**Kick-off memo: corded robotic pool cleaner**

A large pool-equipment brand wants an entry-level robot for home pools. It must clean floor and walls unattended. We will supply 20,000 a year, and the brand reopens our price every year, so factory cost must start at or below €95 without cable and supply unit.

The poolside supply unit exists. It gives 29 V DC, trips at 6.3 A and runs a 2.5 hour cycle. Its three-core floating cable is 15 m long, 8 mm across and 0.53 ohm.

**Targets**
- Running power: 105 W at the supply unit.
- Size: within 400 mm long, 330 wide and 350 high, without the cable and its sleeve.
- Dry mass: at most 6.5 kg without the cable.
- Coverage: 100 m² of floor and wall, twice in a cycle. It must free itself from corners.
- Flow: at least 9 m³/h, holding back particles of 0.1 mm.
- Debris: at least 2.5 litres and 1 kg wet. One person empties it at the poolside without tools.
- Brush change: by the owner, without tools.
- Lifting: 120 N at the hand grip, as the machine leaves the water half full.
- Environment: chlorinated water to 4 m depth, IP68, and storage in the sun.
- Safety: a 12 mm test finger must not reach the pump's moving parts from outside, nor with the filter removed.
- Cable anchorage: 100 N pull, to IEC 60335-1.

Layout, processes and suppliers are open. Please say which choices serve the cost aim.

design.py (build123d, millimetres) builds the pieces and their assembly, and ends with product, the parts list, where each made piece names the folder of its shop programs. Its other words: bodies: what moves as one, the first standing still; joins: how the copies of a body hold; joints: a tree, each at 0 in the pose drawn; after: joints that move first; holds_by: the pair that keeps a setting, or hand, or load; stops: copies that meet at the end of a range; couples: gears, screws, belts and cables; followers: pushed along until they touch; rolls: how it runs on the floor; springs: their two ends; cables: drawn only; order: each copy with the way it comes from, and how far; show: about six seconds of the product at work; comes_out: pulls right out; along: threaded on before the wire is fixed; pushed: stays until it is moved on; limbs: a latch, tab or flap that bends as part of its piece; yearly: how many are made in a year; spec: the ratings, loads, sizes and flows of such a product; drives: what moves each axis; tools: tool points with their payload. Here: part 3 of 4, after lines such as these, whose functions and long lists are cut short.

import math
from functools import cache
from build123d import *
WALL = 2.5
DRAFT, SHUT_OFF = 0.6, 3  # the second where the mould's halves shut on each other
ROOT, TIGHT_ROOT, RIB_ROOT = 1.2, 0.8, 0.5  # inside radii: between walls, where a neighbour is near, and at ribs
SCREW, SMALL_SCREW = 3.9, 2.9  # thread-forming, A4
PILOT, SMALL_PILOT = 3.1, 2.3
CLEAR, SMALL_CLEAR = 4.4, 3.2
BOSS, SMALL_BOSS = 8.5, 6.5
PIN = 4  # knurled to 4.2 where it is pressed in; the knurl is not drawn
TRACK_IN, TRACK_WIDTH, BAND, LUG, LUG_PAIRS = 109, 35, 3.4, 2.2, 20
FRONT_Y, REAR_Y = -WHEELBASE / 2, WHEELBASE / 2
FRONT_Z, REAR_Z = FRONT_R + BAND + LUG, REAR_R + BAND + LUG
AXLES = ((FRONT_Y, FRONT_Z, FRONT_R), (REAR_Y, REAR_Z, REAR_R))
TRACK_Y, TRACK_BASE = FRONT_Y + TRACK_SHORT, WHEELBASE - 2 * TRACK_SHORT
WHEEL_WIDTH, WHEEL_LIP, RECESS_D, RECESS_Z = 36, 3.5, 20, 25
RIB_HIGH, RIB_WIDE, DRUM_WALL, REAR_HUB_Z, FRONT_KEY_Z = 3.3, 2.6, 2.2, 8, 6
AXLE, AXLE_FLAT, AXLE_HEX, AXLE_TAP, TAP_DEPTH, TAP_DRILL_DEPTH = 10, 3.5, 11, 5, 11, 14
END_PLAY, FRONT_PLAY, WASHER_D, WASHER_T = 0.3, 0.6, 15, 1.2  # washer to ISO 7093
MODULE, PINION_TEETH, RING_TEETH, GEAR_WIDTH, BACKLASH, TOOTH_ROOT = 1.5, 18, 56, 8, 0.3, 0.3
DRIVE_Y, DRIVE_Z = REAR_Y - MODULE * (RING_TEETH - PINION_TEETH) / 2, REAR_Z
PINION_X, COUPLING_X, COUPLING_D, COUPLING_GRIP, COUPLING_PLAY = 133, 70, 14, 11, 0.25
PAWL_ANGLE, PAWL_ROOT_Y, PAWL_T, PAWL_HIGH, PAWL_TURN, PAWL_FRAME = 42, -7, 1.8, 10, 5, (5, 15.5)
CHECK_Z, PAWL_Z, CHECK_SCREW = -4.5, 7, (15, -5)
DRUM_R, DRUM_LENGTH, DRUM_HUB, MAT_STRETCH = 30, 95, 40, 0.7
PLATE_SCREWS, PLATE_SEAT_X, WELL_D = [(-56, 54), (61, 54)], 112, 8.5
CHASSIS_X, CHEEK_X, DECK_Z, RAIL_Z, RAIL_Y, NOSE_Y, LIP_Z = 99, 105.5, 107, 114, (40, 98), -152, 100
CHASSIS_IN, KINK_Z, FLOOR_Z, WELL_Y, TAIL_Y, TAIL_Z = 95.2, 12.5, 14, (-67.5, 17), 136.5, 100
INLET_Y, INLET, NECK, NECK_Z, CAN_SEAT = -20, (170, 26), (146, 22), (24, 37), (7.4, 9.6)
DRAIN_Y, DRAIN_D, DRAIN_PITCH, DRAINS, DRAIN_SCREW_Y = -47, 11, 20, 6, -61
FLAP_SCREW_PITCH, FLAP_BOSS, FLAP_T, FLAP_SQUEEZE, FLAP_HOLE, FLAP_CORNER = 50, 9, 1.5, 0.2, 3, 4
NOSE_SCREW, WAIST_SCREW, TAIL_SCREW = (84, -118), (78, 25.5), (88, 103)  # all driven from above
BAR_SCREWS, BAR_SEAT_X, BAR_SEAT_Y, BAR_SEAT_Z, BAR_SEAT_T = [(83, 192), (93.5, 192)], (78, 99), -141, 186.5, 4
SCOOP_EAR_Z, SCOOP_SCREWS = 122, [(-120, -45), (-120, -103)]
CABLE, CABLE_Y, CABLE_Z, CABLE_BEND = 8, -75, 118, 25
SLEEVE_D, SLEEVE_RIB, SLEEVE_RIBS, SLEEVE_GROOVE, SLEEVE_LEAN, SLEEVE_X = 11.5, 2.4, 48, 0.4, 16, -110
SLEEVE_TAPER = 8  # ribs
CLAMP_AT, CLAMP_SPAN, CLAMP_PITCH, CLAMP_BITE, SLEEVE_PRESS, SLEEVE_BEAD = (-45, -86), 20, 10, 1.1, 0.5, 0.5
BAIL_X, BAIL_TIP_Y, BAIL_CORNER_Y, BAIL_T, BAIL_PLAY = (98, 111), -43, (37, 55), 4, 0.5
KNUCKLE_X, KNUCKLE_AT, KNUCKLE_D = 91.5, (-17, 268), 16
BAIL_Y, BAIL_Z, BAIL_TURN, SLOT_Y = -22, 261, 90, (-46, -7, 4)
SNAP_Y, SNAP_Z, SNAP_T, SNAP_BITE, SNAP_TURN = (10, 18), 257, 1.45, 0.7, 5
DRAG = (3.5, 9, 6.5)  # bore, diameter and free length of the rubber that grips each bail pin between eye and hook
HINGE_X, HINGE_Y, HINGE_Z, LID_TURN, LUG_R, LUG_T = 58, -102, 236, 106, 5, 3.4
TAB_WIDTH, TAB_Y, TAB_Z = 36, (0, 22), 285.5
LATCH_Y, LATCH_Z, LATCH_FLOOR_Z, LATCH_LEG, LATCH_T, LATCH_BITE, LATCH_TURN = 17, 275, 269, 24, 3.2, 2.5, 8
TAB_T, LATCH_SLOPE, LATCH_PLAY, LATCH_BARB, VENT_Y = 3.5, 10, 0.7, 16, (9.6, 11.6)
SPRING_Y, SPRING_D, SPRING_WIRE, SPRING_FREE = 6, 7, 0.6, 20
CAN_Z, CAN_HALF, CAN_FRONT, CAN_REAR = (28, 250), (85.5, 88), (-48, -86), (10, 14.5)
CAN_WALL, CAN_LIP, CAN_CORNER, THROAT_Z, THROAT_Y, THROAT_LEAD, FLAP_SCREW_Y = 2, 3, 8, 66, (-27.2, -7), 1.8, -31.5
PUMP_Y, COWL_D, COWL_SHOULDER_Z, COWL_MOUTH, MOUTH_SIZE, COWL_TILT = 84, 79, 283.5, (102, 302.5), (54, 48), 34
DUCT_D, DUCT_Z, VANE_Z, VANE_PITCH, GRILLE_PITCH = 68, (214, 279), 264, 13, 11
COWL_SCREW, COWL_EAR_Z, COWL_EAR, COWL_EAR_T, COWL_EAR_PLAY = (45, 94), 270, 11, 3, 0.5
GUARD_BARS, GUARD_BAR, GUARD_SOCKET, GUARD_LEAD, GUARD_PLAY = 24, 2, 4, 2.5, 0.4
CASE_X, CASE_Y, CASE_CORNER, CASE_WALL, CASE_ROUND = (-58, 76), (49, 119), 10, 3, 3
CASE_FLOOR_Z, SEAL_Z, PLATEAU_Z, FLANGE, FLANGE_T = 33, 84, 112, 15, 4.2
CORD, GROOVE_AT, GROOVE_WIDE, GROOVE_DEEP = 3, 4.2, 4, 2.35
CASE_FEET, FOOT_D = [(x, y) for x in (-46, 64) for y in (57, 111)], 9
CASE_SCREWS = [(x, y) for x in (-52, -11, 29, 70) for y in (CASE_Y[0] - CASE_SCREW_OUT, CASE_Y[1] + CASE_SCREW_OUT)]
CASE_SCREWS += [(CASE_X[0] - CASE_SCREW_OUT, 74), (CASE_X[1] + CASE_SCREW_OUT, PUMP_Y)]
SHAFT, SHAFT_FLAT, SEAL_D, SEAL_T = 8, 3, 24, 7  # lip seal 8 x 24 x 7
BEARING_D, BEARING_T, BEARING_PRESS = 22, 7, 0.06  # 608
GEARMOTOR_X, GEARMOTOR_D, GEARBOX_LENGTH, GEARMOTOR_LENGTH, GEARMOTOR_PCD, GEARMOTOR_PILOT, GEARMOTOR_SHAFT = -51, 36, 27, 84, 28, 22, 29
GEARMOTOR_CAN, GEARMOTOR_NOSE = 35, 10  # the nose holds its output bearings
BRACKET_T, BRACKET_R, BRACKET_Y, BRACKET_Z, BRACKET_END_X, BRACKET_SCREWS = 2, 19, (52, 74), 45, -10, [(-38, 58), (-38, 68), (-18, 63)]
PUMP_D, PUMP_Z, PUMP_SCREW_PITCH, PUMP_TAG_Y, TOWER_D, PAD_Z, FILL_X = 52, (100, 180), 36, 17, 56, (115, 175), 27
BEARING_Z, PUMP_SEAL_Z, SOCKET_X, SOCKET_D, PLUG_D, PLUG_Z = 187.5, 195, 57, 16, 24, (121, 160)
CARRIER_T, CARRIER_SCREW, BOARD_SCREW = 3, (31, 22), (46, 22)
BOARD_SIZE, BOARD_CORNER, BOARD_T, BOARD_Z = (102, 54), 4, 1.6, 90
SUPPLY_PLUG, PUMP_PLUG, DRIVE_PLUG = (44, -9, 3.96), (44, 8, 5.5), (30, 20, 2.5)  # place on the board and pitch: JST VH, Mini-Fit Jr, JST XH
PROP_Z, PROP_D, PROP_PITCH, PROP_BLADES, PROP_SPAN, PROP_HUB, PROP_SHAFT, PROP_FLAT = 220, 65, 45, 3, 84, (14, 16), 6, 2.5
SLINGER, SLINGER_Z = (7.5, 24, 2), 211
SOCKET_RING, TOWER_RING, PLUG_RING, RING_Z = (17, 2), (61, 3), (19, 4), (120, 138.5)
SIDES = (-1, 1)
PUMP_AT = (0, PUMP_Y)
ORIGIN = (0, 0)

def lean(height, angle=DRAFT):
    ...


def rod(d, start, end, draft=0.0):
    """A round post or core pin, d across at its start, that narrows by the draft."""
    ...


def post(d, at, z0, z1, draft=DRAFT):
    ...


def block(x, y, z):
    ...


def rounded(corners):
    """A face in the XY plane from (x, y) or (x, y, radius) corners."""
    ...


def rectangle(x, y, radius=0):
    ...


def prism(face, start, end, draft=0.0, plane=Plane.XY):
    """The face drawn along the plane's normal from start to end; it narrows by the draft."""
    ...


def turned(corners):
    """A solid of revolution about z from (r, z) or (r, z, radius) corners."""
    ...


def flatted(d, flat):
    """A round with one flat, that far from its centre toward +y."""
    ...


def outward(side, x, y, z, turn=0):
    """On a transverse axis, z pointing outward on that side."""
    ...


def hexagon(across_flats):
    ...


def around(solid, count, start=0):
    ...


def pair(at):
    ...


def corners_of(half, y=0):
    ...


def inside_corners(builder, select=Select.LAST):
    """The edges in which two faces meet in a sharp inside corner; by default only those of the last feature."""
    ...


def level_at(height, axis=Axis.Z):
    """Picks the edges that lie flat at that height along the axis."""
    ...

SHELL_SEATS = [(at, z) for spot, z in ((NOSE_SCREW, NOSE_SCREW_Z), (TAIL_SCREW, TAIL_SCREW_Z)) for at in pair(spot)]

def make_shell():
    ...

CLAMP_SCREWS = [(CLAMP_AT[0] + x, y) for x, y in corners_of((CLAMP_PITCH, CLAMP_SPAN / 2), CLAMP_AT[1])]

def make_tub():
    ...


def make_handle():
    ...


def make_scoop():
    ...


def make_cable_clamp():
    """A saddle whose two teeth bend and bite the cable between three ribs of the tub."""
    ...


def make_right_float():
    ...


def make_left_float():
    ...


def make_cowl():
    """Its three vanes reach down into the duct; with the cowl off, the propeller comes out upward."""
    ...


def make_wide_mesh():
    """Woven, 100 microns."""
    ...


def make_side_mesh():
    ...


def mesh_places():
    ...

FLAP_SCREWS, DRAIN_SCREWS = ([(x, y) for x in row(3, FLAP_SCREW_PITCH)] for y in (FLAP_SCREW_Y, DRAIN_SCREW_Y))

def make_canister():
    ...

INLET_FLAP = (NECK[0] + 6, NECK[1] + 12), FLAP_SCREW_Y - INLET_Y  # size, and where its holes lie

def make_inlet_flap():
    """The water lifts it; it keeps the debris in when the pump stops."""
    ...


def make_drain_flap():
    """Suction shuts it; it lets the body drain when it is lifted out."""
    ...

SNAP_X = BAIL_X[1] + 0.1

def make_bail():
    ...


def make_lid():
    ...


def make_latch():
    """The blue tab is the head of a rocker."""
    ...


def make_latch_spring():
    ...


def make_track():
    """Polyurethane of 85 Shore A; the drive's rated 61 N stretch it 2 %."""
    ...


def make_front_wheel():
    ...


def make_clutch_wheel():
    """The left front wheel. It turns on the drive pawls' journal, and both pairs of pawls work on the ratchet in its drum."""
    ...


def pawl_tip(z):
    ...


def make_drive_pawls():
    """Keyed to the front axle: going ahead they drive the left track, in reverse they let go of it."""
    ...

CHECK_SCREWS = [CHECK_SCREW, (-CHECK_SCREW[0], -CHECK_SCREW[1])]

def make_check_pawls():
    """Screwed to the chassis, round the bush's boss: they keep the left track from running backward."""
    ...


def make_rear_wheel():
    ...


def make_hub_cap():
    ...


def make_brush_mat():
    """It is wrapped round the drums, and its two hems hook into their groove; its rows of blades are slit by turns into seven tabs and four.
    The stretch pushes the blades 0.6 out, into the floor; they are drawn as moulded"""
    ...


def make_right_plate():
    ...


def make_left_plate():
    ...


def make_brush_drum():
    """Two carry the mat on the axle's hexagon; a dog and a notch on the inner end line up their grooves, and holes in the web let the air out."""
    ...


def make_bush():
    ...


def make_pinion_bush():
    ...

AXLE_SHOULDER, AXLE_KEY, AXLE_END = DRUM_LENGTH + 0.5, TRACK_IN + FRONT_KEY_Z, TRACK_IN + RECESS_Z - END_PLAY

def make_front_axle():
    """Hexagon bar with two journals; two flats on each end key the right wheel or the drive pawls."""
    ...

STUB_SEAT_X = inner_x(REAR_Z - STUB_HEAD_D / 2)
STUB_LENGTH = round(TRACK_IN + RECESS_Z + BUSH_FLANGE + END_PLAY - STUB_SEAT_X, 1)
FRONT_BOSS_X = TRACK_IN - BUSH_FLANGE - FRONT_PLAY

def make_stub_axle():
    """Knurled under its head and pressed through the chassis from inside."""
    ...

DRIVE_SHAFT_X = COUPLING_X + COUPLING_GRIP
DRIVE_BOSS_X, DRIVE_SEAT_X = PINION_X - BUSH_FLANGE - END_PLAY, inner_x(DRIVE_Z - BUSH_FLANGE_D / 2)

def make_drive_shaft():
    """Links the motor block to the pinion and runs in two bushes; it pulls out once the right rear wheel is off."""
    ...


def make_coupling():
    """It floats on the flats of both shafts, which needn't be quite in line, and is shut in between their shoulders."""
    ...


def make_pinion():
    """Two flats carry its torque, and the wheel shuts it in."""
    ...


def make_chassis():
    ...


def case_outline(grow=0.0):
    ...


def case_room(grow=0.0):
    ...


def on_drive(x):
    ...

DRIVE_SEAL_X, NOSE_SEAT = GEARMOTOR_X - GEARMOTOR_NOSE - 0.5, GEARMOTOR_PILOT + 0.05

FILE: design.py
@cache
def make_motor_case():
    """The seal's seat and the seat of the gearmotor's nose are bored in line, so that the shaft runs true in the seal."""
    mouth, under = DRIVE_SEAL_X - SEAL_T, SEAL_Z - FLANGE_T
    with BuildPart() as case:
        add(case_room(CASE_WALL))
        fillet(case.edges().group_by(Axis.Z)[0], CASE_ROUND)
        add(prism(case_outline(FLANGE), SEAL_Z, under, DRAFT))
        add(case_room(), mode=Mode.SUBTRACT)
        fillet(inside_corners(case, Select.ALL), CASE_WALL / 2)
        add([post(FOOT_D, at, CASE_FLOOR_Z - 1, FLOOR_Z + WALL) for at in CASE_FEET])
        add(rod(SEAL_D + 6.4, on_drive(CASE_X[0] - CASE_WALL / 2), on_drive(mouth), DRAFT))
        fillet(inside_corners(case, Select.ALL), ROOT)
        add([post(BOSS, at, CASE_FLOOR_Z - 1, BRACKET_Z) for at in BRACKET_SCREWS])
        add(prism(rectangle((18, 20.4), (DRIVE_Y - 12, DRIVE_Y + 12)), CASE_FLOOR_Z - 1, 43, DRAFT) - rod(GEARMOTOR_CAN + 0.2, on_drive(10), on_drive(30)))  # saddle
        fillet(inside_corners(case, Select.ALL), RIB_ROOT)
        add([post(BOSS, at, under + 1, SEAL_Z - 11) for at in CASE_SCREWS])
        add(prism(case_outline(GROOVE_AT + GROOVE_WIDE / 2) - case_outline(GROOVE_AT - GROOVE_WIDE / 2), SEAL_Z - GROOVE_DEEP, SEAL_Z), mode=Mode.SUBTRACT)
        add([rod(SEAL_D, on_drive(DRIVE_SEAL_X), on_drive(mouth)), rod(SEAL_D + 1, on_drive(mouth), on_drive(mouth + 0.8), 40), rod(NOSE_SEAT, on_drive(DRIVE_SEAL_X), on_drive(CASE_X[0] + 2))], mode=Mode.SUBTRACT)
        add([post(PILOT, at, SEAL_Z, SEAL_Z - 12) for at in CASE_SCREWS] + [post(PILOT, at, FLOOR_Z + WALL, CASE_FLOOR_Z - CASE_WALL) for at in CASE_FEET], mode=Mode.SUBTRACT)
        add([post(PILOT, at, BRACKET_Z, CASE_FLOOR_Z) for at in BRACKET_SCREWS], mode=Mode.SUBTRACT)
    return case.part


def cover_room(grow=0.0):
    box = prism(case_outline(grow - 2.6), SEAL_Z - 3, PLATEAU_Z + grow, DRAFT)
    return box + post(TOWER_D + 2 * grow, PUMP_AT, PLATEAU_Z - 1, PUMP_Z[1] + 0.5 + grow)


BEARING_SEAT, TOWER_TOP_Z, BOSS_TOP_Z = BEARING_D - BEARING_PRESS, PUMP_Z[1] + 0.5 + CASE_WALL, PUMP_SEAL_Z + 2 * SEAL_T


def seal_boss(grow=0.0):
    return post(SEAL_D + 6 + 2 * grow, PUMP_AT, PUMP_Z[1] + 1, BOSS_TOP_Z)


@cache
def make_motor_cover():
    """The bearing lies between a shoulder and two seals with grease between them; a step at the tower's foot carries the O-ring."""
    top = BOSS_TOP_Z
    with BuildPart() as cover:
        add(cover_room(CASE_WALL) & block((-99, 99), (0, 150), (SEAL_Z, top)))
        fillet([edge for face in cover.faces().filter_by(Axis.Z).sort_by(Axis.Z)[1:] for edge in face.outer_wire().edges()], CASE_ROUND)
        add(prism(case_outline(FLANGE), SEAL_Z, SEAL_Z + FLANGE_T, DRAFT))
        fillet(inside_corners(cover), CASE_WALL / 2)
        add(prism(case_outline(-0.25), SEAL_Z, SEAL_Z - 3, 5))  # spigot
        add([seal_boss(), post(TOWER_RING[0] + TOWER_RING[1] + 0.5, PUMP_AT, PLATEAU_Z + 1, RING_Z[0] - TOWER_RING[1] / 2)])
        fillet(inside_corners(cover).filter_by(level_at(TOWER_TOP_Z)), ROOT)
        add(cover_room(), mode=Mode.SUBTRACT)
        fillet(inside_corners(cover), CASE_WALL / 2)
        add([post(BOSS, at, PLATEAU_Z + 1, PUMP_Z[0]) for at in corners_of(CARRIER_SCREW, PUMP_Y)])
        fillet(inside_corners(cover), ROOT)
        add([post(BEARING_D + 0.1, PUMP_AT, PUMP_Z[1], BEARING_Z - WALL), post(BEARING_D - 3, PUMP_AT, PUMP_Z[1], top, 0), post(BEARING_SEAT, PUMP_AT, BEARING_Z, top, 0), post(SEAL_D, PUMP_AT, PUMP_SEAL_Z, top, 0)], mode=Mode.SUBTRACT)
        add([post(d + 1, PUMP_AT, z, z + way * 0.8, 40) for d, z, way in ((SEAL_D, top, -1), (BEARING_SEAT - 0.2, PUMP_SEAL_Z, -1), (BEARING_D, PUMP_Z[1] + 0.5, 1), (TOWER_D, PLATEAU_Z, 1))], mode=Mode.SUBTRACT)
        add([post(CLEAR, at, SEAL_Z, SEAL_Z + 5, 0) for at in CASE_SCREWS] + [post(PILOT, at, PUMP_Z[0], PLATEAU_Z) for at in corners_of(CARRIER_SCREW, PUMP_Y)], mode=Mode.SUBTRACT)
        add(post(SOCKET_D + 0.3, (SOCKET_X, PUMP_Y), PLATEAU_Z, PLATEAU_Z + 4, 0), mode=Mode.SUBTRACT)
    return cover.part


@cache
def make_heat_pad():
    """Gap filler, injected through the carrier once the motor is in its tower."""
    with BuildPart() as pad:
        add(post(TOWER_D - 2 * lean(PAD_Z[0] - PLATEAU_Z + 1) - 0.05, ORIGIN, 0, PAD_Z[1] - PAD_Z[0]))
        add(post(PUMP_D + 0.05, ORIGIN, 0, PUMP_Z[1] - PAD_Z[0], 0), mode=Mode.SUBTRACT)
    return pad.part


GUARD_HUB_R, GUARD_RING_R = SEAL_D / 2 + 3 + 2.2, (DUCT_D / 2 + 0.4, DUCT_D / 2 + 5.2)
GUARD_RING_Z, GUARD_HUB = DUCT_Z[0] - 0.8 - WALL, (GUARD_HUB_R, TOWER_TOP_Z + 10)


@cache
def make_pump_guard():
    """A basket of bars, under 8 apart, that keeps fingers from the propeller. It sits on the seal's boss, and its socket centres the shell's duct on the shaft."""
    (inner, outer), ring, foot = GUARD_RING_R, GUARD_RING_Z, TOWER_TOP_Z
    top = DUCT_Z[0] + GUARD_SOCKET + GUARD_LEAD
    socket = (DUCT_D + 6.8) / 2 - lean(COWL_SHOULDER_Z + 3 - DUCT_Z[0]) + GUARD_PLAY
    side = rounded([(GUARD_HUB_R - 1, foot), (GUARD_HUB_R + 4, foot), (outer - 1, ring), (inner - 0.3, ring), (GUARD_HUB_R - 1, GUARD_HUB[1] - 1.5)])
    bar = prism(rectangle((0, outer), (-GUARD_BAR / 2, GUARD_BAR / 2)), ring, foot, DRAFT) & prism(side, -2, 2, plane=Plane.XZ)
    with BuildPart() as guard:
        add(post(2 * GUARD_HUB_R, ORIGIN, GUARD_HUB[1], foot))
        add(around(bar, GUARD_BARS, 180 / GUARD_BARS))
        add(turned([(inner, ring), (outer, ring), (outer - lean(top - ring), top), (outer - 0.7, top), (socket + lean(GUARD_SOCKET + 1), top - GUARD_LEAD), (socket, ring + WALL), (inner + 0.05, ring + WALL)]))
        add([Pos(0, -PUMP_Y) * seal_boss(-0.03), post(SEAL_D + 6 + 2 * ROOT, ORIGIN, foot, foot + 2 * ROOT, 45)], mode=Mode.SUBTRACT)
    return guard.part


@cache
def make_pump_carrier():
    """z = 0 is its underside; the pump motor stands on it, the board hangs under it."""
    drop = BOARD_Z - PUMP_Z[0] + CARRIER_T
    with BuildPart() as carrier:
        with BuildSketch():
            RectangleRounded(*BOARD_SIZE, BOARD_CORNER)
            Circle(8.1, mode=Mode.SUBTRACT)
            with Locations(corners_of(CARRIER_SCREW) + pair((PUMP_SCREW_PITCH / 2, 0)) + pair((FILL_X, 0))):
                Circle(CLEAR / 2, mode=Mode.SUBTRACT)
            with Locations((0, -PUMP_TAG_Y), (0, PUMP_TAG_Y)):
                SlotOverall(16, 7, mode=Mode.SUBTRACT)
            with Locations((SOCKET_X, 0)):
                Circle(12, mode=Mode.SUBTRACT)
        extrude(amount=CARRIER_T)
        add([post(SMALL_BOSS, at, 1, drop) for at in corners_of(BOARD_SCREW)])
        add([post(SMALL_PILOT, at, drop, CARRIER_T) for at in corners_of(BOARD_SCREW)], mode=Mode.SUBTRACT)
    return carrier.part


@cache
def make_board():
    with BuildPart() as board:
        with BuildSketch():
            RectangleRounded(*BOARD_SIZE, BOARD_CORNER)
            with Locations(corners_of(BOARD_SCREW)):
                Circle(SMALL_CLEAR / 2, mode=Mode.SUBTRACT)
        extrude(amount=BOARD_T)
    return board.part


GEARMOTOR_HOLES = [tuple(Vector(GEARMOTOR_PCD / 2, 0).rotate(Axis.Z, 45 + 90 * k))[:2] for k in range(4)]
BRACKET_PILOT, BRACKET_HOLE, BRACKET_CORNER = GEARMOTOR_PILOT + 0.4, 3.4, 3
BEND_Z = BRACKET_Z + 2 * BRACKET_T


def bracket_upright():
    """Its corners in (y, z), from the foot's bend round the motor."""
    y, z, r = DRIVE_Y, DRIVE_Z, BRACKET_R
    return [(BRACKET_Y[1], BEND_Z), (BRACKET_Y[1], BEND_Z + 4, 1.4), (y - r, BEND_Z + 4, 1.4), (y - r, z - r, 12), (y + r, z - r, 14), (y + r, z + r, 14), (y - r, z + r, 10), (BRACKET_Y[0], BEND_Z + 9, 5), (BRACKET_Y[0], BEND_Z)]


@cache
def make_motor_bracket():
    x, t = GEARMOTOR_X, BRACKET_T
    with BuildPart() as bracket:
        with BuildSketch(Plane.YZ.offset(x - t)):
            add(rounded(bracket_upright()))
            with Locations((DRIVE_Y, DRIVE_Z)):
                Circle(BRACKET_PILOT / 2, mode=Mode.SUBTRACT)
                with Locations(GEARMOTOR_HOLES):
                    Circle(BRACKET_HOLE / 2, mode=Mode.SUBTRACT)
        extrude(amount=t)
        with BuildSketch(Plane.XZ.offset(-BRACKET_Y[0])):
            with Locations((x + t, BEND_Z)):
                Circle(2 * t)
                Circle(t, mode=Mode.SUBTRACT)
                Rectangle(2 * t, 2 * t, align=Align.MAX, mode=Mode.INTERSECT)
        extrude(amount=BRACKET_Y[0] - BRACKET_Y[1])
        with BuildSketch(Plane.XY.offset(BRACKET_Z)):
            add(rounded([(x + t, BRACKET_Y[0]), (BRACKET_END_X, BRACKET_Y[0], BRACKET_CORNER), (BRACKET_END_X, BRACKET_Y[1], BRACKET_CORNER), (x + t, BRACKET_Y[1])]))
            with Locations(BRACKET_SCREWS):
                Circle(CLEAR / 2, mode=Mode.SUBTRACT)
        extrude(amount=t)
    return bracket.part

def blade(section, span=PROP_SPAN):
    """A loft along one blade's helix; section gives (r, z) corners for a blade of that thickness."""
    wires = []
    for k, thick in enumerate((0.45, 0.85, 1, 0.85, 0.45)):
        angle = span * (k / 4 - 0.5)
        place = Rot(Z=angle) * Pos(Z=PROP_HUB[1] / 2 - PROP_PITCH * angle / 360)
        wires.append(place * (Plane.XZ * Wire.make_polygon(section(thick))))
    return Solid.make_loft(wires)


@cache
def make_propeller():
    """Left-handed: it throws the water up when it turns anticlockwise, seen from above, which tightens its screw."""
    d, high = PROP_HUB
    tip = PROP_D / 2
    with BuildPart() as propeller:
        add(post(d, ORIGIN, 0, high))
        fillet(propeller.edges().sort_by(Axis.Z)[-1], 1.5)
        add(around(blade(lambda t: [(d / 2 - 1.5, -1.8 * t), (tip, -1.1 * t), (tip, 1.1 * t), (d / 2 - 1.5, 1.8 * t)]), PROP_BLADES))
        add(prism(flatted(PROP_SHAFT + 0.1, PROP_FLAT + 0.05), 0, high), mode=Mode.SUBTRACT)
    return propeller.part



@cache
def make_gearmotor():
    """z = 0 is its face; the shaft points along +z."""
    r, can, nose, end = GEARMOTOR_D / 2, GEARMOTOR_CAN / 2, GEARMOTOR_PILOT / 2, -GEARMOTOR_LENGTH
    with BuildPart() as motor:
        add(turned([(SHAFT / 2 + 0.05, GEARMOTOR_NOSE), (nose - 0.5, GEARMOTOR_NOSE), (nose, GEARMOTOR_NOSE - 0.5), (nose, 0), (r, 0), (r, -GEARBOX_LENGTH), (can, -GEARBOX_LENGTH), (can, end, 1.5), (6.5, end), (6.5, end - 3), (0, end - 3), (0, -20), (SHAFT / 2 + 0.05, -20)]))
        add([block((side * 12 - 0.4, side * 12 + 0.4), (-2, 2), (end, end - 5)) for side in SIDES])
        add([post(3, at, 0, -8, 0) for at in GEARMOTOR_HOLES], mode=Mode.SUBTRACT)
    return motor.part


@cache
def make_gearmotor_shaft():
    with BuildPart() as shaft:
        add(turned([(0, -19.95), (SHAFT / 2, -19.95), (SHAFT / 2, GEARMOTOR_SHAFT - 0.6), (SHAFT / 2 - 0.6, GEARMOTOR_SHAFT), (0, GEARMOTOR_SHAFT)]))
        add(block((-SHAFT, SHAFT), (SHAFT_FLAT, SHAFT), (COUPLING_X + GEARMOTOR_X, GEARMOTOR_SHAFT)), mode=Mode.SUBTRACT)
    return shaft.part


PUMP_LENGTH, PUMP_SHAFT_END = PUMP_Z[1] - PUMP_Z[0], PROP_Z + PROP_HUB[1] - END_PLAY - PUMP_Z[0]


@cache
def make_pump_motor():
    """z = 0 is its rear face."""
    r, top = PUMP_D / 2, PUMP_LENGTH
    with BuildPart() as motor:
        add(turned([(0, -2.5), (8, -2.5), (8, 0), (r, 0, 1), (r, top, 2), (10.9, top), (10.9, top + 4), (SHAFT / 2 + 0.05, top + 4), (SHAFT / 2 + 0.05, 10), (0, 10)]))
        add([block((-2.4, 2.4), (side * PUMP_TAG_Y - 0.4, side * PUMP_TAG_Y + 0.4), (0, -7)) for side in SIDES])
        add([post(4, at, 0, 9, 0) for at in pair((PUMP_SCREW_PITCH / 2, 0))], mode=Mode.SUBTRACT)
    return motor.part


@cache
def make_pump_rotor():
    step, end = PROP_Z - PUMP_Z[0], PUMP_SHAFT_END
    with BuildPart() as rotor:
        add(turned([(0, 10.05), (SHAFT / 2, 10.05), (SHAFT / 2, step - 0.6), (SHAFT / 2 - 0.3, step), (PROP_SHAFT / 2, step), (PROP_SHAFT / 2, end), (1.5, end), (1.5, end - 10), (0, end - 10)]))
        add(block((-SHAFT, SHAFT), (PROP_FLAT, SHAFT), (step, end)), mode=Mode.SUBTRACT)
    return rotor.part


def ring(bore, d, high):
    with BuildPart() as part:
        with BuildSketch():
            Circle(d / 2)
            Circle(bore / 2, mode=Mode.SUBTRACT)
        extrude(amount=high)
    return part.part


@cache
def make_shaft_seal():
    """Twin lips, with grease between them."""
    r, lip = SEAL_D / 2, SHAFT / 2
    with BuildPart() as seal:
        add(turned([(r, 0), (r, SEAL_T), (r - 2, SEAL_T), (r - 2, 2), (lip + 2.5, 2), (lip + 2, SEAL_T - 0.5), (lip + 0.6, SEAL_T - 0.5), (lip, 5.5), (lip, 4.5), (lip + 1, 2.5), (lip, 1), (lip, 0.3), (lip + 1, 0)]))
    return seal.part


@cache
def make_case_ring():
    """An O-ring of 3 mm cord, laid in the case's groove."""
    with BuildPart() as cord:
        path = case_outline(GROOVE_AT).outer_wire()
        with BuildSketch(Plane(path @ 0, z_dir=path % 0)):
            Circle(CORD / 2)
        sweep(path=path)
    return cord.part


def o_ring(bore, cord):
    with BuildPart() as part:
        Torus((bore + cord) / 2, cord / 2)
    return part.part


SOCKET_Z = PLATEAU_Z + CASE_WALL


@cache
def make_socket():
    """z = 0 lies on the cover; the groove in its flange takes an O-ring."""
    r, top = SOCKET_D / 2, PLUG_Z[0] - SOCKET_Z + 10
    with BuildPart() as socket:
        add(turned([(0, -10), (r, -10), (r, 1.55), (r + 2.8, 1.55), (r + 2.8, 0), (PLUG_D / 2 + 0.5, 0), (PLUG_D / 2 + 0.5, 4), (9, 4), (9, top), (0, top)]))
        add(block((-1, 1), (7, 10), (top - 8, top)), mode=Mode.SUBTRACT)  # keyway
        add([post(2, at, -10, -13, 0) for at in ((0, -4), (0, 4), (4, 0))])
    return socket.part


@cache
def make_socket_nut():
    with BuildPart() as nut:
        with BuildSketch():
            add(hexagon(20))
            Circle(SOCKET_D / 2, mode=Mode.SUBTRACT)
        extrude(amount=5)
    return nut.part


@cache
def make_plug():
    high = PLUG_Z[1] - PLUG_Z[0]
    with BuildPart() as plug:
        add(turned([(9, 0), (PLUG_D / 2, 0), (PLUG_D / 2, 14), (10, 15), (10, 26), (6.5, high), (CABLE / 2 + 0.05, high), (CABLE / 2 + 0.05, high - 12), (0, high - 12), (0, 10), (9, 10)]))
    return plug.part


@cache
def make_sleeve():
    """Finely ribbed, and tapered at its tip; its foot is bent inboard through the scoop. The origin is the middle of that bend."""
    r, bore, turn = SLEEVE_D / 2, CABLE / 2 + 0.15, 90 - SLEEVE_LEAN
    taper = lambda k: (r - bore - SLEEVE_GROOVE - 0.3) * max(1 - (SLEEVE_RIBS - k) / SLEEVE_TAPER, 0)
    ribs = [(r - taper(k + share) - SLEEVE_GROOVE * low, (k + share) * SLEEVE_RIB) for k in range(SLEEVE_RIBS) for low, share in ((0, 0.45), (1, 0.6), (1, 0.85), (0, 1))]
    length = SLEEVE_RIBS * SLEEVE_RIB
    with BuildPart() as sleeve:
        with BuildSketch(Plane.YZ):
            with Locations((0, -CABLE_BEND)):
                Circle(r)
                Circle(bore, mode=Mode.SUBTRACT)
        revolve(axis=Axis.Y, revolution_arc=turn)
        add(Pos(Z=-CABLE_BEND) * Rot(Y=90) * turned([(bore, 0), (r, 0), (r, 1.6), (r + SLEEVE_BEAD, 1.6), (r + SLEEVE_BEAD, 2.6), (r - 0.6, 5), (bore, 5)]))  # bead
        add(Rot(Y=-SLEEVE_LEAN) * Pos(-CABLE_BEND, 0, 0) * turned([(bore, 0), (r, 0), *ribs, (bore + 0.3, length + 2), (bore, length + 2)]))
    return sleeve.part


@cache
def screw(d, length, head_d, head, point):
    """A pan or button head on z = 0 with its recess; the shank points to -z."""
    with BuildPart() as part:
        add(turned([(0, -length), (d / 2 - point / 2, -length), (d / 2, point - length), (d / 2, 0), (head_d / 2, 0), (head_d / 2, head * 0.55), (head_d * 0.3, head), (0, head)]))
        add([block((-a, a), (-b, b), (head * 0.4, head)) for a, b in ((d * 0.5, d * 0.1), (d * 0.1, d * 0.5))], mode=Mode.SUBTRACT)
    return part.part


@cache
def pin(length):
    with BuildPart() as part:
        Cylinder(PIN / 2, length, align=(Align.CENTER, Align.CENTER, Align.MIN))
        chamfer(part.edges().filter_by(GeomType.CIRCLE), 0.4)
    return part.part


# ---------------------------------------------------------------- assembly

def from_below(at, z):
    return Pos(*at, z) * Rot(X=180)


BAIL_PIN, HINGE_PIN, LATCH_PIN = 28, 12, 40
CARRIER_Z = PUMP_Z[0] - CARRIER_T
REAR_END = STUB_SEAT_X + STUB_LENGTH
AXLE_ENDS = [outward(-1, AXLE_END + END_PLAY, FRONT_Y, FRONT_Z), outward(1, AXLE_END + 2 * END_PLAY, FRONT_Y, FRONT_Z), *(outward(side, REAR_END, REAR_Y, REAR_Z) for side in SIDES)]
CLUTCH = outward(1, TRACK_IN, FRONT_Y, FRONT_Z)

if __name__ == "__main__":
    tapping = screw(SCREW, 13, 7.4, 3.2, 3.1)
    small = screw(SMALL_SCREW, 9.5, 5.5, 2.4, 2.3)
    m3, m4, m5 = screw(3, 8, 5.6, 2.4, 0.36), screw(4, 10, 8, 3.1, 0.48), screw(AXLE_TAP, 10, 9.5, 2.75, 0.6)
    assembly = Compound(children=[
        Pos() * make_chassis(),  # Chassis-1
        Pos() * make_tub(),  # Tub-1
        Pos() * make_shell(),  # Shell-1
        Pos() * make_handle(),  # Handle-1
        Pos() * make_scoop(),  # Scoop-1
        Pos() * make_cowl(),  # Cowl-1
        Pos(SLEEVE_X, CABLE_Y, CABLE_Z + CABLE_BEND) * make_sleeve(),  # Sleeve-1
        Pos(*CLAMP_AT, CABLE_Z) * make_cable_clamp(),  # Cable clamp-1
        Pos() * make_right_float(),  # Right float-1
        Pos() * make_left_float(),  # Left float-1
        Pos(0, DRAIN_Y - 5, FLOOR_Z - FLAP_T) * make_drain_flap(),  # Drain flap-1
        Pos() * make_right_plate(),  # Right plate-1
        Pos() * make_left_plate(),  # Left plate-1
        *[outward(1, x, TRACK_Y, FRONT_Z) * make_track() for x in (-TRACK_IN - TRACK_WIDTH, TRACK_IN)],  # Track
        outward(-1, TRACK_IN, FRONT_Y, FRONT_Z) * make_front_wheel(),  # Front wheel-1
        CLUTCH * make_clutch_wheel(),  # Clutch wheel-1
        CLUTCH * make_drive_pawls(),  # Drive pawls-1
        CLUTCH * make_check_pawls(),  # Check pawls-1
        *[outward(side, TRACK_IN, REAR_Y, REAR_Z) * make_rear_wheel() for side in SIDES],  # Rear wheel
        *[outward(side, TRACK_IN + RECESS_Z, y, z) * make_hub_cap() for y, z, _ in AXLES for side in SIDES],  # Hub cap
        outward(1, 0, FRONT_Y, FRONT_Z) * make_front_axle(),  # Front axle-1
        *[outward(side, DRUM_LENGTH / 2 + 0.05, FRONT_Y, FRONT_Z) * make_brush_drum() for side in SIDES],  # Brush drum
        outward(1, 0, FRONT_Y, FRONT_Z) * make_brush_mat(),  # Brush mat-1
        *[outward(side, STUB_SEAT_X, REAR_Y, REAR_Z) * make_stub_axle() for side in SIDES],  # Stub axle
        *[outward(side, FRONT_BOSS_X, FRONT_Y, FRONT_Z) * make_bush() for side in SIDES],  # Bush
        *[outward(side, TRACK_IN + z, REAR_Y, REAR_Z) * Rot(X=turn) * make_bush() for side in SIDES for z, turn in ((REAR_HUB_Z, 180), (RECESS_Z, 0))],  # Bush
        outward(-1, DRIVE_SEAT_X, DRIVE_Y, DRIVE_Z) * Rot(X=180) * make_bush(),  # Bush-7
        outward(-1, DRIVE_BOSS_X, DRIVE_Y, DRIVE_Z) * make_pinion_bush(),  # Pinion bush-1
        *[end * ring(AXLE_TAP + 0.3, WASHER_D, WASHER_T) for end in AXLE_ENDS],  # Axle washer
        *[end * Pos(Z=WASHER_T) * m5 for end in AXLE_ENDS],  # Axle screw
        outward(-1, PINION_X, DRIVE_Y, DRIVE_Z) * make_pinion(),  # Pinion-1
        outward(-1, DRIVE_SHAFT_X, DRIVE_Y, DRIVE_Z) * make_drive_shaft(),  # Drive shaft-1
        outward(-1, COUPLING_X + COUPLING_PLAY, DRIVE_Y, DRIVE_Z) * make_coupling(),  # Coupling-1
        Pos() * make_motor_case(),  # Motor case-1
        Pos() * make_motor_cover(),  # Motor cover-1
        Pos(Z=SEAL_Z - GROOVE_DEEP / 2) * make_case_ring(),  # Case ring-1
        Pos() * make_motor_bracket(),  # Motor bracket-1
        outward(-1, -GEARMOTOR_X, DRIVE_Y, DRIVE_Z) * make_gearmotor(),  # Gearmotor-1
        outward(-1, -GEARMOTOR_X, DRIVE_Y, DRIVE_Z) * make_gearmotor_shaft(),  # Gearmotor shaft-1
        outward(-1, -DRIVE_SEAL_X, DRIVE_Y, DRIVE_Z) * make_shaft_seal(),  # Shaft seal-1
        *[Pos(*PUMP_AT, z) * make_shaft_seal() for z in (PUMP_SEAL_Z, PUMP_SEAL_Z + SEAL_T)],  # Shaft seal
        Pos(*PUMP_AT, SLINGER_Z) * ring(*SLINGER),  # Slinger-1
        Pos(*PUMP_AT) * make_pump_guard(),  # Pump guard-1
        Pos(*PUMP_AT, RING_Z[0]) * o_ring(*TOWER_RING),  # Tower ring-1
        Pos(*PUMP_AT, BEARING_Z) * ring(13, BEARING_D, BEARING_T),  # Bearing outer ring-1
        Pos(*PUMP_AT, BEARING_Z) * ring(SHAFT, 12.5, BEARING_T),  # Bearing inner ring-1
        Pos(*PUMP_AT, PUMP_Z[0]) * make_pump_motor(),  # Pump motor-1
        Pos(*PUMP_AT, PUMP_Z[0]) * make_pump_rotor(),  # Pump rotor-1
        Pos(*PUMP_AT, PAD_Z[0]) * make_heat_pad(),  # Heat pad-1
        Pos(*PUMP_AT, CARRIER_Z) * make_pump_carrier(),  # Pump carrier-1
        from_below(PUMP_AT, BOARD_Z) * make_board(),  # Board-1
        Pos(*PUMP_AT, PROP_Z) * make_propeller(),  # Propeller-1
        Pos(*PUMP_AT, PROP_Z + PROP_HUB[1]) * ring(3.2, 9, 0.8),  # Propeller washer-1
        Pos(SOCKET_X, PUMP_Y, SOCKET_Z) * make_socket(),  # Socket-1
        Pos(SOCKET_X, PUMP_Y, SOCKET_Z + 0.78) * o_ring(*SOCKET_RING),  # Socket ring-1
        Pos(SOCKET_X, PUMP_Y, PLATEAU_Z - 5) * Rot(Z=90) * make_socket_nut(),  # Socket nut-1
        Pos(SOCKET_X, PUMP_Y, PLUG_Z[0]) * make_plug(),  # Plug-1
        Pos(SOCKET_X, PUMP_Y, RING_Z[1]) * o_ring(*PLUG_RING),  # Plug ring-1
        Pos() * make_canister(),  # Canister-1
        *[place * make_wide_mesh() for place in mesh_places()[:2]],  # Wide mesh
        *[place * make_side_mesh() for place in mesh_places()[2:]],  # Side mesh
        Pos(0, INLET_Y, THROAT_Z) * make_inlet_flap(),  # Inlet flap-1
        Pos() * make_lid(),  # Lid-1
        Pos() * make_bail(),  # Bail-1
        Pos() * make_latch(),  # Latch-1
        Pos(0, SPRING_Y, LATCH_FLOOR_Z) * make_latch_spring(),  # Latch spring-1
        outward(1, -LATCH_PIN / 2, LATCH_Y, LATCH_Z) * pin(LATCH_PIN),  # Latch pin-1
        *[outward(side, KNUCKLE_X - 4, BAIL_Y, BAIL_Z) * pin(BAIL_PIN) for side in SIDES],  # Bail pin
        *[outward(side, (sum(BAIL_X) - DRAG[2]) / 2, BAIL_Y, BAIL_Z) * ring(*DRAG) for side in SIDES],  # Bail drag
        *[outward(side, HINGE_X - HINGE_PIN / 2, HINGE_Y, HINGE_Z) * pin(HINGE_PIN) for side in SIDES],  # Hinge pin
        *[outward(-1, BRACKET_T - GEARMOTOR_X, DRIVE_Y, DRIVE_Z) * Pos(*at) * m3 for at in GEARMOTOR_HOLES],  # Gearmotor screw
        Pos(*PUMP_AT, PROP_Z + PROP_HUB[1] + 0.8) * m3,  # Propeller screw-1
        *[from_below(at, CARRIER_Z) * m4 for at in pair((PUMP_SCREW_PITCH / 2, PUMP_Y))],  # Pump screw
        *[Pos(*at, BRACKET_Z + BRACKET_T) * tapping for at in BRACKET_SCREWS],  # Bracket screw
        *[from_below(at, CARRIER_Z) * tapping for at in corners_of(CARRIER_SCREW, PUMP_Y)],  # Carrier screw
        *[from_below(at, BOARD_Z - BOARD_T) * small for at in corners_of(BOARD_SCREW, PUMP_Y)],  # Board screw
        *[Pos(*at, SEAL_Z + FLANGE_T) * tapping for at in CASE_SCREWS],  # Case screw
        *[from_below(at, FLOOR_Z) * tapping for at in CASE_FEET],  # Block screw
        *[Pos(*at, DECK_Z + WALL) * tapping for at in pair(WAIST_SCREW)],  # Tub screw
        *[Pos(*at, SCOOP_EAR_Z + WALL + 0.02) * tapping for at in SCOOP_SCREWS],  # Scoop screw
        *[Pos(*at, CABLE_Z + WALL) * small for at in CLAMP_SCREWS],  # Clamp screw
        *[Pos(*at, THROAT_Z + FLAP_T - FLAP_SQUEEZE) * small for at in FLAP_SCREWS],  # Flap screw
        *[from_below(at, FLOOR_Z - FLAP_T + FLAP_SQUEEZE) * small for at in DRAIN_SCREWS],  # Drain screw
        *[Pos(side * x, BAR_SEAT_Y + BAR_SEAT_T + 0.1, z) * Rot(X=-90) * tapping for x, z in BAR_SCREWS for side in SIDES],  # Handle screw
        *[Pos(*at, z + WALL) * tapping for at, z in SHELL_SEATS],  # Shell screw
        *[Pos(*at, COWL_EAR_Z + COWL_EAR_T) * tapping for at in pair(COWL_SCREW)],  # Cowl screw
        *[CLUTCH * Pos(*at, CHECK_Z + WALL) * small for at in CHECK_SCREWS],  # Pawl screw
        *[outward(side, PLATE_SEAT_X + WALL, y, z) * tapping for side in SIDES for y, z in PLATE_SCREWS],  # Plate screw
    ])


# ---------------------------------------------------------------- product

def copies(name, *numbers):
    """Names of copies: one number is a count, two are the first and the last."""
    first, last = (1, *numbers)[-2:]
    return [f"{name}-{k}" for k in range(first, last + 1)]


def made(name, material, finish, **more):
    return {name: {"folder": name.lower().replace(" ", "_"), "material": material, "finish": finish, **more}}


def put(names, way=None, travel=0, **more):
    return {"put": [names] if isinstance(names, str) else names, **({"from": way, "travel": travel} if way else {}), **more}


def hinge(name, on, moves, y, z, **more):
    return {"name": name, "type": "hinge", "on": on, "moves": moves, "at": [0, y, z], "axis": [1, 0, 0], **more}


def tapped(d, pitch, spots, z0, z1):
    return [{"male": False, "d": d, "pitch": pitch, "from": [*at, z0], "to": [*at, z1]} for at in spots]


def lead(d, finish, *way):
    return {"d": d, "finish": finish, "through": [["frame", list(at), list(heading)] for at, heading in way]}


UP, DOWN, LEFT, RIGHT, AHEAD, BACK = [0, 0, 1], [0, 0, -1], [1, 0, 0], [-1, 0, 0], [0, -1, 0], [0, 1, 0]
BLUE, WHITE, PALE, BLACK, STEEL = "#263a78 plastic", "white plastic", "#d2d2d2 plastic", "#2e2e2e plastic", "stainless steel"
# Both motors are ordered with their shafts made to length, and ground where the seals run.
GEARMOTOR = "DC gear motor 36 mm, brushed, 24 V 20 W, 27:1, 110 rpm, with thermal protector, bearing nose 22 x 10, hard-chromed stainless shaft"
PUMP_MOTOR = "DC motor 52 x 80, brushed, 24 V 60 W, 2800 rpm, with thermal protector, hard-chromed stainless shaft"
LIFT, FLAP_ROOT, FLAP_TURN = CAN_Z[1], INLET_FLAP[1] + 4.5, 60
SLEEVE_WAY = Vector(0, 0, 1).rotate(Axis.Y, -SLEEVE_LEAN)
SLEEVE_ROOT = Vector(SLEEVE_X, CABLE_Y, CABLE_Z + CABLE_BEND) + Vector(-CABLE_BEND, 0, 0).rotate(Axis.Y, -SLEEVE_LEAN)
SLEEVE_TIP = SLEEVE_ROOT + SLEEVE_WAY * (SLEEVE_RIBS * SLEEVE_RIB + 2)
CABLE_X, CABLE_RISE_Y, CABLE_TOP_Z = 101, 60, 178
WIRE, THIN_WIRE, WIRE_Z, WIRE_TURN_Z = 1.9, 1.3, BOARD_Z - BOARD_T - 8, 74  # 1 and 0.34 mm2


def on_board(plug, side):
    x, y, pitch = plug
    return x, PUMP_Y - y + side * pitch / 2


def supply_lead(side):
    (x, y), start = on_board(SUPPLY_PLUG, side), PUMP_Y + side * 4
    return [((SOCKET_X, start, SOCKET_Z - 13), DOWN), ((SOCKET_X + 1, y, WIRE_TURN_Z + 2), DOWN), ((x + 7, y, WIRE_TURN_Z - 5), RIGHT), ((x, y, WIRE_TURN_Z + 2), UP), ((x, y, WIRE_Z), UP)]


def pump_lead(side):
    (x, y), z, out = on_board(PUMP_PLUG, side), BOARD_Z + 3.5, 65 + 2.5 * side
    run = PUMP_Y + side * (PUMP_TAG_Y - 2.5)
    return [((2.4, PUMP_Y + side * PUMP_TAG_Y, z + 0.5), LEFT), ((24, run, z), LEFT), ((out - 9, run, z), LEFT), ((out, run, z - 9), DOWN), ((out, y, 62), DOWN), (((out + x) / 2, y, 62 - (out - x) / 2), RIGHT), ((x, y, 62), UP), ((x, y, WIRE_Z), UP)]


def drive_lead(side):
    (x, y), end, out = on_board(DRIVE_PLUG, side), GEARMOTOR_X + GEARMOTOR_LENGTH + 5, 54 + 2 * side
    tag = DRIVE_Y + side * 12
    return [((end, tag, DRIVE_Z), LEFT), ((out, tag - 11, 46), AHEAD), ((out - 10, y, 44), RIGHT), ((x, y, 58), UP), ((x, y, WIRE_Z), UP)]


def pawl_limb(name, z, side):
    x, y = pawl_tip(z)
    corners = sorted([[side * (x - PAWL_T - 0.5), side * (PAWL_ROOT_Y + 1)], [side * (x + 1), side * (y + 1)]])
    return {"name": f"{name.lower()} pawl {1 + (side < 0)}", "of": f"{name} pawls-1", "box": [[*corners[0], z - 1], [*corners[1], z + PAWL_HIGH + 1]],
            "at": list((CLUTCH * Pos(side * (x - PAWL_T / 2), side * (PAWL_ROOT_Y + 1), z + PAWL_HIGH / 2)).position), "axis": LEFT, "range": [0, PAWL_TURN]}


def snap_limb(name, side):
    x = sorted(side * x for x in (SNAP_X - 3, SNAP_X + 3))
    return {"name": name, "of": "Bail-1", "box": [[x[0], SNAP_Y[0] - 1, SNAP_Z - 6], [x[1], SNAP_Y[1] + 1, SNAP_Z + 12]],
            "at": [side * (SNAP_X - 1), sum(SNAP_Y) / 2, SNAP_Z + 12], "axis": [0, side, 0], "range": [0, SNAP_TURN]}


DRIVE_PAWLS, CHECK_PAWLS = ([pawl_limb(name, z, side) for side in (1, -1)] for name, z in (("Drive", PAWL_Z), ("Check", CHECK_Z)))
SNAPS = [snap_limb("right snap", -1), snap_limb("left snap", 1)]

product = {
    "name": "Robotic pool cleaner",
    "yearly": 20000,
    "pieces": {
        **made("Chassis", "ASA", BLACK), **made("Tub", "ASA", WHITE), **made("Shell", "ASA", BLUE), **made("Handle", "ASA", WHITE),
        **made("Scoop", "ASA", WHITE), **made("Cowl", "ASA", WHITE), **made("Right plate", "ASA", PALE), **made("Left plate", "ASA", PALE),
        **made("Lid", "ASA", WHITE), **made("Bail", "ASA", PALE), **made("Latch", "ASA", BLUE),
        **made("Latch spring", "stainless steel 304", STEEL),
        **made("Canister", "PP", PALE), **made("Wide mesh", "fabric", "white fabric"), **made("Side mesh", "fabric", "white fabric"),
        **made("Inlet flap", "rubber EPDM", "black rubber"), **made("Drain flap", "rubber EPDM", "black rubber"),
        **made("Right float", "foam", "white foam"), **made("Left float", "foam", "white foam"), **made("Cable clamp", "PBT-GF30", BLACK),
        **made("Track", "TPU", "#303030 rubber"), **made("Front wheel", "acetal (POM)", BLACK), **made("Rear wheel", "acetal (POM)", BLACK),
        **made("Clutch wheel", "acetal (POM)", BLACK), **made("Drive pawls", "acetal (POM)", WHITE), **made("Check pawls", "acetal (POM)", BLACK),
        **made("Pinion bush", "acetal (POM)", WHITE), **made("Pump guard", "PP", BLACK),
        **made("Hub cap", "PP", BLACK), **made("Brush mat", "rubber EPDM", "#d2d2d2 rubber"), **made("Brush drum", "PP", BLACK), **made("Bush", "acetal (POM)", WHITE),
        **made("Front axle", "stainless steel 316", STEEL), **made("Stub axle", "stainless steel 316", STEEL), **made("Drive shaft", "stainless steel 316", STEEL),
        **made("Pinion", "acetal (POM)", WHITE), **made("Coupling", "sintered stainless steel", STEEL), **made("Propeller", "PA6-GF30", BLACK),
        **made("Motor case", "PBT-GF30", "dark grey plastic"), **made("Motor cover", "PBT-GF30", "dark grey plastic"), **made("Pump carrier", "PBT-GF30", BLACK),
        **made("Motor bracket", "galvanised steel DX51D", "zinc steel"), **made("Board", "FR4", "green"),
        "Gearmotor": {"bought": GEARMOTOR, "material": "steel", "finish": "zinc steel", "grams": 390, "threads": tapped(3, 0.5, GEARMOTOR_HOLES, 0, -8)},
        "Gearmotor shaft": {"bought": GEARMOTOR, "material": "stainless steel 316", "finish": STEEL, "grams": 25},
        "Pump motor": {"bought": PUMP_MOTOR, "material": "steel", "finish": "zinc steel", "grams": 735, "threads": tapped(4, 0.7, pair((PUMP_SCREW_PITCH / 2, 0)), 0, 9)},
        "Pump rotor": {"bought": PUMP_MOTOR, "material": "stainless steel 316", "finish": STEEL, "grams": 45, "threads": tapped(3, 0.5, [ORIGIN], PUMP_SHAFT_END, PUMP_SHAFT_END - 10)},
        **{f"Bearing {which} ring": {"bought": "BEARING 608", "material": "stainless steel 420"} for which in ("outer", "inner")},  # sealed on both sides
        "Shaft seal": {"bought": "twin-lip shaft seal 8 x 24 x 7, NBR, stainless spring", "material": "rubber NBR", "finish": "black rubber", "grams": 4},
        "Case ring": {"bought": "O-ring 130 x 3, EPDM", "material": "rubber EPDM", "finish": "black rubber", "grams": 4},
        "Heat pad": {"bought": "thermal gap filler, two-part silicone, 2 W/mK, 16 ml", "material": "silicone", "finish": "light grey rubber", "grams": 45},
        "Slinger": {"bought": "slinger washer 7.5 x 24 x 2, EPDM", "material": "rubber EPDM", "finish": "black rubber", "grams": 1},
        "Bail drag": {"bought": "rubber spacer 3.5 x 9 x 6.5, EPDM", "material": "rubber EPDM", "finish": "black rubber", "grams": 0.4},
        **{f"{name} ring": {"bought": f"ORING {bore}x{cord}", "material": "rubber EPDM"} for name, (bore, cord) in (("Socket", SOCKET_RING), ("Tower", TOWER_RING), ("Plug", PLUG_RING))},
        "Socket": {"bought": "panel socket M16, three keyed pins, IP68, 10 A", "material": "PA6", "finish": BLACK, "grams": 12, "threads": [{"male": True, "d": SOCKET_D, "pitch": 1.5, "from": [0, 0, -1], "to": [0, 0, -10]}]},
        "Socket nut": {"bought": "locknut M16 x 1.5, nylon", "material": "PA6", "finish": BLACK, "grams": 1, "threads": tapped(SOCKET_D, 1.5, [ORIGIN], 0, 5)},
        "Plug": {"bought": "cable plug, three keyed pins, IP68, 10 A, with gland", "material": "PA6", "finish": BLACK, "grams": 18},
        "Sleeve": {"bought": "ribbed cable sleeve 11.5 x 8.3 with grommet end, TPU", "material": "TPU", "finish": "#4a4a4a rubber", "grams": 8},
        **{f"{name} pin": {"bought": f"hinge pin {PIN} x {length}, knurled {where}, A4", "material": "stainless steel 316", "finish": STEEL}
           for name, length, where in (("Latch", LATCH_PIN, "in the middle"), ("Bail", BAIL_PIN, "at one end"), ("Hinge", HINGE_PIN, "at one end"))},
        "Axle washer": {"bought": "washer ISO 7093 M5, A4", "material": "stainless steel 316", "finish": STEEL},
        "Propeller washer": {"bought": "washer ISO 7093 M3, A4", "material": "stainless steel 316", "finish": STEEL},
        # The axle, pump, gearmotor and propeller screws carry a locking patch
        **{f"{name} screw": {"bought": size, "material": "stainless steel 316", "finish": STEEL} for size, names in {
            "ISO7380 M5x10": ["Axle"], "ISO7045 M4x10": ["Pump"], "ISO7045 M3x8": ["Gearmotor", "Propeller"], "TAPPING 2.9x9.5": ["Board", "Clamp", "Flap", "Drain", "Pawl"],
            "TAPPING 3.9x13": ["Bracket", "Carrier", "Case", "Block", "Tub", "Scoop", "Handle", "Shell", "Cowl", "Plate"]}.items() for name in names},
    },
    "bodies": {
        "frame": ["Chassis-1"],
        "drive": ["Gearmotor shaft-1", "Coupling-1", "Drive shaft-1", "Pinion-1"],
        "right wheel": ["Rear wheel-1", "Bush-3", "Bush-4", "Hub cap-3"],
        "left wheel": ["Rear wheel-2", "Bush-5", "Bush-6", "Hub cap-4"],
        "brush": ["Front axle-1", "Brush mat-1", "Front wheel-1", "Hub cap-1", "Drive pawls-1", *(copy for name in ("Brush drum", "Axle washer", "Axle screw") for copy in copies(name, 2))],
        "clutch": ["Clutch wheel-1", "Hub cap-2"],
        "propeller": ["Pump rotor-1", "Bearing inner ring-1", "Slinger-1", "Propeller-1", "Propeller washer-1", "Propeller screw-1"],
        "canister": ["Canister-1", "Inlet flap-1", *copies("Flap screw", 3), *copies("Wide mesh", 2), *copies("Side mesh", 2), *copies("Hinge pin", 2)],
        "lid": ["Lid-1", "Latch spring-1", *copies("Bail pin", 2)],
        "bail": ["Bail-1", *copies("Bail drag", 2)],
        "latch": ["Latch-1", "Latch pin-1"],
    },
    "joins": [
        *([copy, "Chassis-1", "press"] for copy in ("Bush-1", "Bush-2", "Bush-7", "Pinion bush-1", "Stub axle-1", "Stub axle-2")),
        *([f"Bush-{k}", f"Rear wheel-{(k - 1) // 2}", "press"] for k in range(3, 7)),
        *([cap, wheel, "snap"] for cap, wheel in zip(copies("Hub cap", 4), ["Front wheel-1", "Clutch wheel-1", *copies("Rear wheel", 2)])),
        *(["Brush mat-1", drum, "press"] for drum in copies("Brush drum", 2)),
        ["Right float-1", "Tub-1", "press"], ["Left float-1", "Tub-1", "press"], ["Heat pad-1", "Pump motor-1", "glue"],
        ["Pinion-1", "Drive shaft-1", "press"],
        ["Shaft seal-1", "Motor case-1", "press"], *([copy, "Motor cover-1", "press"] for copy in ("Shaft seal-2", "Shaft seal-3", "Pump guard-1")), ["Slinger-1", "Pump rotor-1", "press"],
        ["Tower ring-1", "Motor cover-1", "press"], ["Plug ring-1", "Plug-1", "press"],  # stretched on, and squeezed by the tub's collars
        ["Bearing outer ring-1", "Motor cover-1", "press"], ["Sleeve-1", "Scoop-1", "snap"],
        ["Bearing inner ring-1", "Pump rotor-1", "press"],  # a push fit
        ["Plug-1", "Socket-1", "press"],  # its coupling ring screws on
        *([mesh, "Canister-1", "overmould"] for mesh in copies("Wide mesh", 2) + copies("Side mesh", 2)),
        *([copy, "Canister-1", "press"] for copy in copies("Hinge pin", 2)),
        *([copy, "Lid-1", "press"] for copy in copies("Bail pin", 2)), ["Latch pin-1", "Latch-1", "press"],
    ],
    "joints": [
        hinge("drive", "frame", "drive", DRIVE_Y, DRIVE_Z),
        hinge("right wheel", "frame", "right wheel", REAR_Y, REAR_Z),
        hinge("brush", "frame", "brush", FRONT_Y, FRONT_Z),
        hinge("clutch", "frame", "clutch", FRONT_Y, FRONT_Z),
        hinge("left wheel", "frame", "left wheel", REAR_Y, REAR_Z),
        {"name": "propeller", "type": "hinge", "on": "frame", "moves": "propeller", "at": [*PUMP_AT, PROP_Z], "axis": UP},
        {"name": "lift", "type": "slide", "on": "frame", "moves": "canister", "at": [0, INLET_Y, CAN_Z[0]], "axis": UP, "range": [0, LIFT + 20], "comes_out": True, "after": {"bail": BAIL_TURN}, "holds_by": "hand"},
        hinge("lid", "canister", "lid", HINGE_Y, HINGE_Z, range=[0, LID_TURN], after={"bail": BAIL_TURN, "lift": LIFT, "latch": LATCH_TURN}, holds_by="hand"),
        hinge("bail", "lid", "bail", BAIL_Y, BAIL_Z, range=[0, BAIL_TURN], holds_by=["Bail drag-1", "Bail pin-1"]),
        hinge("latch", "lid", "latch", LATCH_Y, LATCH_Z, range=[0, LATCH_TURN]),
    ],
    "stops": [
        {"joint": "lift", "at": 0, "between": ["Canister-1", "Chassis-1"]},
        *({"joint": "lid", "at": at, "between": ["Lid-1", "Canister-1"]} for at in (0, LID_TURN)),
        *({"joint": "bail", "at": at, "between": ["Bail-1", "Lid-1"]} for at in (0, BAIL_TURN)),
        *({"joint": "latch", "at": at, "between": ["Latch-1", "Lid-1"]} for at in (0, LATCH_TURN)),
    ],

    # One motor drives the right track and the brush, and going ahead the left track too, through the drive pawls: the robot runs straight.
    # In reverse those pawls ride over the ratchet and the check pawls hold the left track: it swings about that track, at about 30 degrees a second, for as long as the controller likes.
    "couples": [
        {"follows": "right wheel", "drive": "drive", "ratio": PINION_TEETH / RING_TEETH, "between": ["Rear wheel-1", "Pinion-1"]},
        {"follows": "brush", "drive": "right wheel", "between": ["Front wheel-1", "Rear wheel-1"], "belt": "Track-1"},
        {"follows": "left wheel", "drive": "clutch", "between": ["Rear wheel-2", "Clutch wheel-1"], "belt": "Track-2"},
    ],
    "followers": [
        {"joint": "clutch", "between": ["Clutch wheel-1", *(limb["name"] for limb in DRIVE_PAWLS)], "pushed": True},  # ahead only
        *({"joint": limb["name"], "between": [limb["name"], on], "toward": -1} for limbs, on in ((CHECK_PAWLS, "Clutch wheel-1"), (SNAPS, "Lid-1")) for limb in limbs),
    ],
    # It runs on its tracks, not on the rear wheels inside them
    "rolls": {"along": AHEAD, "wheels": [["right wheel", "Rear wheel-1"], ["left wheel", "Rear wheel-2"]], "driven_by": "right wheel"},
    "drives": [
        {"joint": "drive", "by": ["Gearmotor-1", "Gearmotor shaft-1"], "rated": 1, "peak": 2, "speed": 660},
        {"joint": "propeller", "by": ["Pump motor-1", "Pump rotor-1"], "rated": 0.2, "peak": 0.28, "speed": 16800},
    ],
    "tools": [{"on": "Canister-1", "at": [0, INLET_Y, THROAT_Z], "payload_kg": 1}],
    "limbs": [{"name": "flap", "of": "Inlet flap-1", "box": [[-NECK[0], FLAP_ROOT, -1], [NECK[0], NECK[1], FLAP_T + 1]], "at": [0, INLET_Y + FLAP_ROOT, THROAT_Z + FLAP_T], "axis": LEFT, "range": [0, FLAP_TURN]},
              *DRIVE_PAWLS, *CHECK_PAWLS, *SNAPS],
    "springs": [{"copy": "Latch spring-1", "from": ["lid", [0, SPRING_Y, LATCH_FLOOR_Z]], "to": ["latch", [0, SPRING_Y, TAB_Z - TAB_T]]}],
    # Rails. 29 V, 6.3 A: from the poolside box (a cabinet of its own, left out), whose start and stop button cuts it and so both drives, and which latches off above 6.3 A;
    #   through the floating cable (0.53 ohm), plug and socket to J1, the slow 5 A fuse F1 and the thermal cut-off F2, which opens at 102 C on any fault too small for the fuse.
    #   The robot takes 3.6 A in running, and 5.7 A for under a second with both motors at their limits. 3.3 V, 10 mA: from the board's regulator, for controller and tilt sensor.
    # Pump motor, 24 V by pulse width, 3.3 A, limited to 4.5 A: transistor Q1 with freewheel diode, shunt and amplifier U5, J2 (9 A), two leads of 1 mm2.
    # Gearmotor, 24 V by pulse width, 0.8 A, limited to 1.65 A: H-bridge U3 with shunt, J3 (3 A), two leads of 0.34 mm2. J1, J2 and J3 are of three series, and can't be swapped.
    # The tilt sensor is on the board, which is coated. There is no brake, encoder or fan: the pump motor's heat passes through its pad and the cover into the water.
    # The floating cable is 15 m long; only its end is drawn
    "cables": [
        lead(CABLE, "light grey rubber",
             ((-290, CABLE_Y, 412), (0.68, 0, -0.73)), ((-216, CABLE_Y, 342), (0.72, 0, -0.69)), ((-182, CABLE_Y, 300), (0.52, 0, -0.85)),
             (SLEEVE_TIP, -SLEEVE_WAY), (SLEEVE_ROOT, -SLEEVE_WAY), ((SLEEVE_X, CABLE_Y, CABLE_Z), LEFT), ((SLEEVE_X + 5, CABLE_Y, CABLE_Z), LEFT),
             ((CLAMP_AT[0] - CLAMP_PITCH - 5, CLAMP_AT[1], CABLE_Z), LEFT), ((CABLE_X - 28, CLAMP_AT[1], CABLE_Z), LEFT), ((CABLE_X, CLAMP_AT[1] + 28, CABLE_Z), BACK),
             ((CABLE_X, CABLE_RISE_Y - 22, CABLE_TOP_Z - 29), (0, 0.87, 0.5)), ((CABLE_X, CABLE_RISE_Y, CABLE_TOP_Z + 4), UP),
             (((CABLE_X + SOCKET_X) / 2, (CABLE_RISE_Y + PUMP_Y) / 2, CABLE_TOP_Z + 29), (SOCKET_X - CABLE_X, PUMP_Y - CABLE_RISE_Y, 0)),
             ((SOCKET_X, PUMP_Y, CABLE_TOP_Z + 4), DOWN), ((SOCKET_X, PUMP_Y, PLUG_Z[1] - 12), DOWN)),
        *(lead(d, finish, *way(side)) for way, d in ((supply_lead, WIRE), (pump_lead, WIRE), (drive_lead, THIN_WIRE)) for side, finish in zip(SIDES, ("black rubber", "red rubber"))),
    ],
    "order": [
        {"group": "traction", "steps": [put(["Gearmotor-1", "Gearmotor shaft-1"]), put("Motor bracket-1", RIGHT, 35), put(copies("Gearmotor screw", 4), RIGHT, 15)]},
        {"group": "pump", "steps": [put(["Pump motor-1", "Pump rotor-1"]), put("Pump carrier-1", DOWN, 15), put(copies("Pump screw", 2), DOWN, 15)]},
        {"group": "cover", "steps": [
            put("Motor cover-1"), put(["Bearing outer ring-1", "Bearing inner ring-1"], UP, 27), put("Socket ring-1", UP, 15), put("Socket-1", UP, 25), put("Socket nut-1", DOWN, 40),
            put("@pump", DOWN, 165), put(copies("Carrier screw", 4), DOWN, 35),  # a tube in the seals' empty seat backs the bearing's inner ring
            put("Shaft seal-2", UP, 45), put("Shaft seal-3", UP, 38), put("Heat pad-1", in_place="poured"),
            put("Board-1", DOWN, 20), put(copies("Board screw", 4), DOWN, 20), put("Slinger-1", UP, 30), put("Tower ring-1", UP, 120)]},
        {"group": "block", "steps": [
            put("Motor case-1"), put("Shaft seal-1", RIGHT, 15), put("@traction", path=[[25, 0, 0], [0, 0, 60]]), put(copies("Bracket screw", 3), UP, 55),
            put("Coupling-1", RIGHT, 15), put("Case ring-1", UP, 10), put("@cover", UP, 25), put(copies("Case screw", 10), UP, 40)]},
        {"group": "top", "steps": [put("Shell-1"), put("Handle-1", AHEAD, 30), put(copies("Handle screw", 4), BACK, 20)]},
        {"group": "drums", "steps": [put("Brush drum-1"), put("Brush drum-2", LEFT, 10)]},
        {"group": "cable end", "steps": [put("Plug-1"), put("Plug ring-1", UP, 25)]},
        {"group": "pinion shaft", "steps": [put("Drive shaft-1"), put("Pinion-1", RIGHT, 15)]},
        {"group": "right rear", "steps": [put("Rear wheel-1"), put("Bush-3", LEFT, 20), put("Bush-4", RIGHT, 25)]},
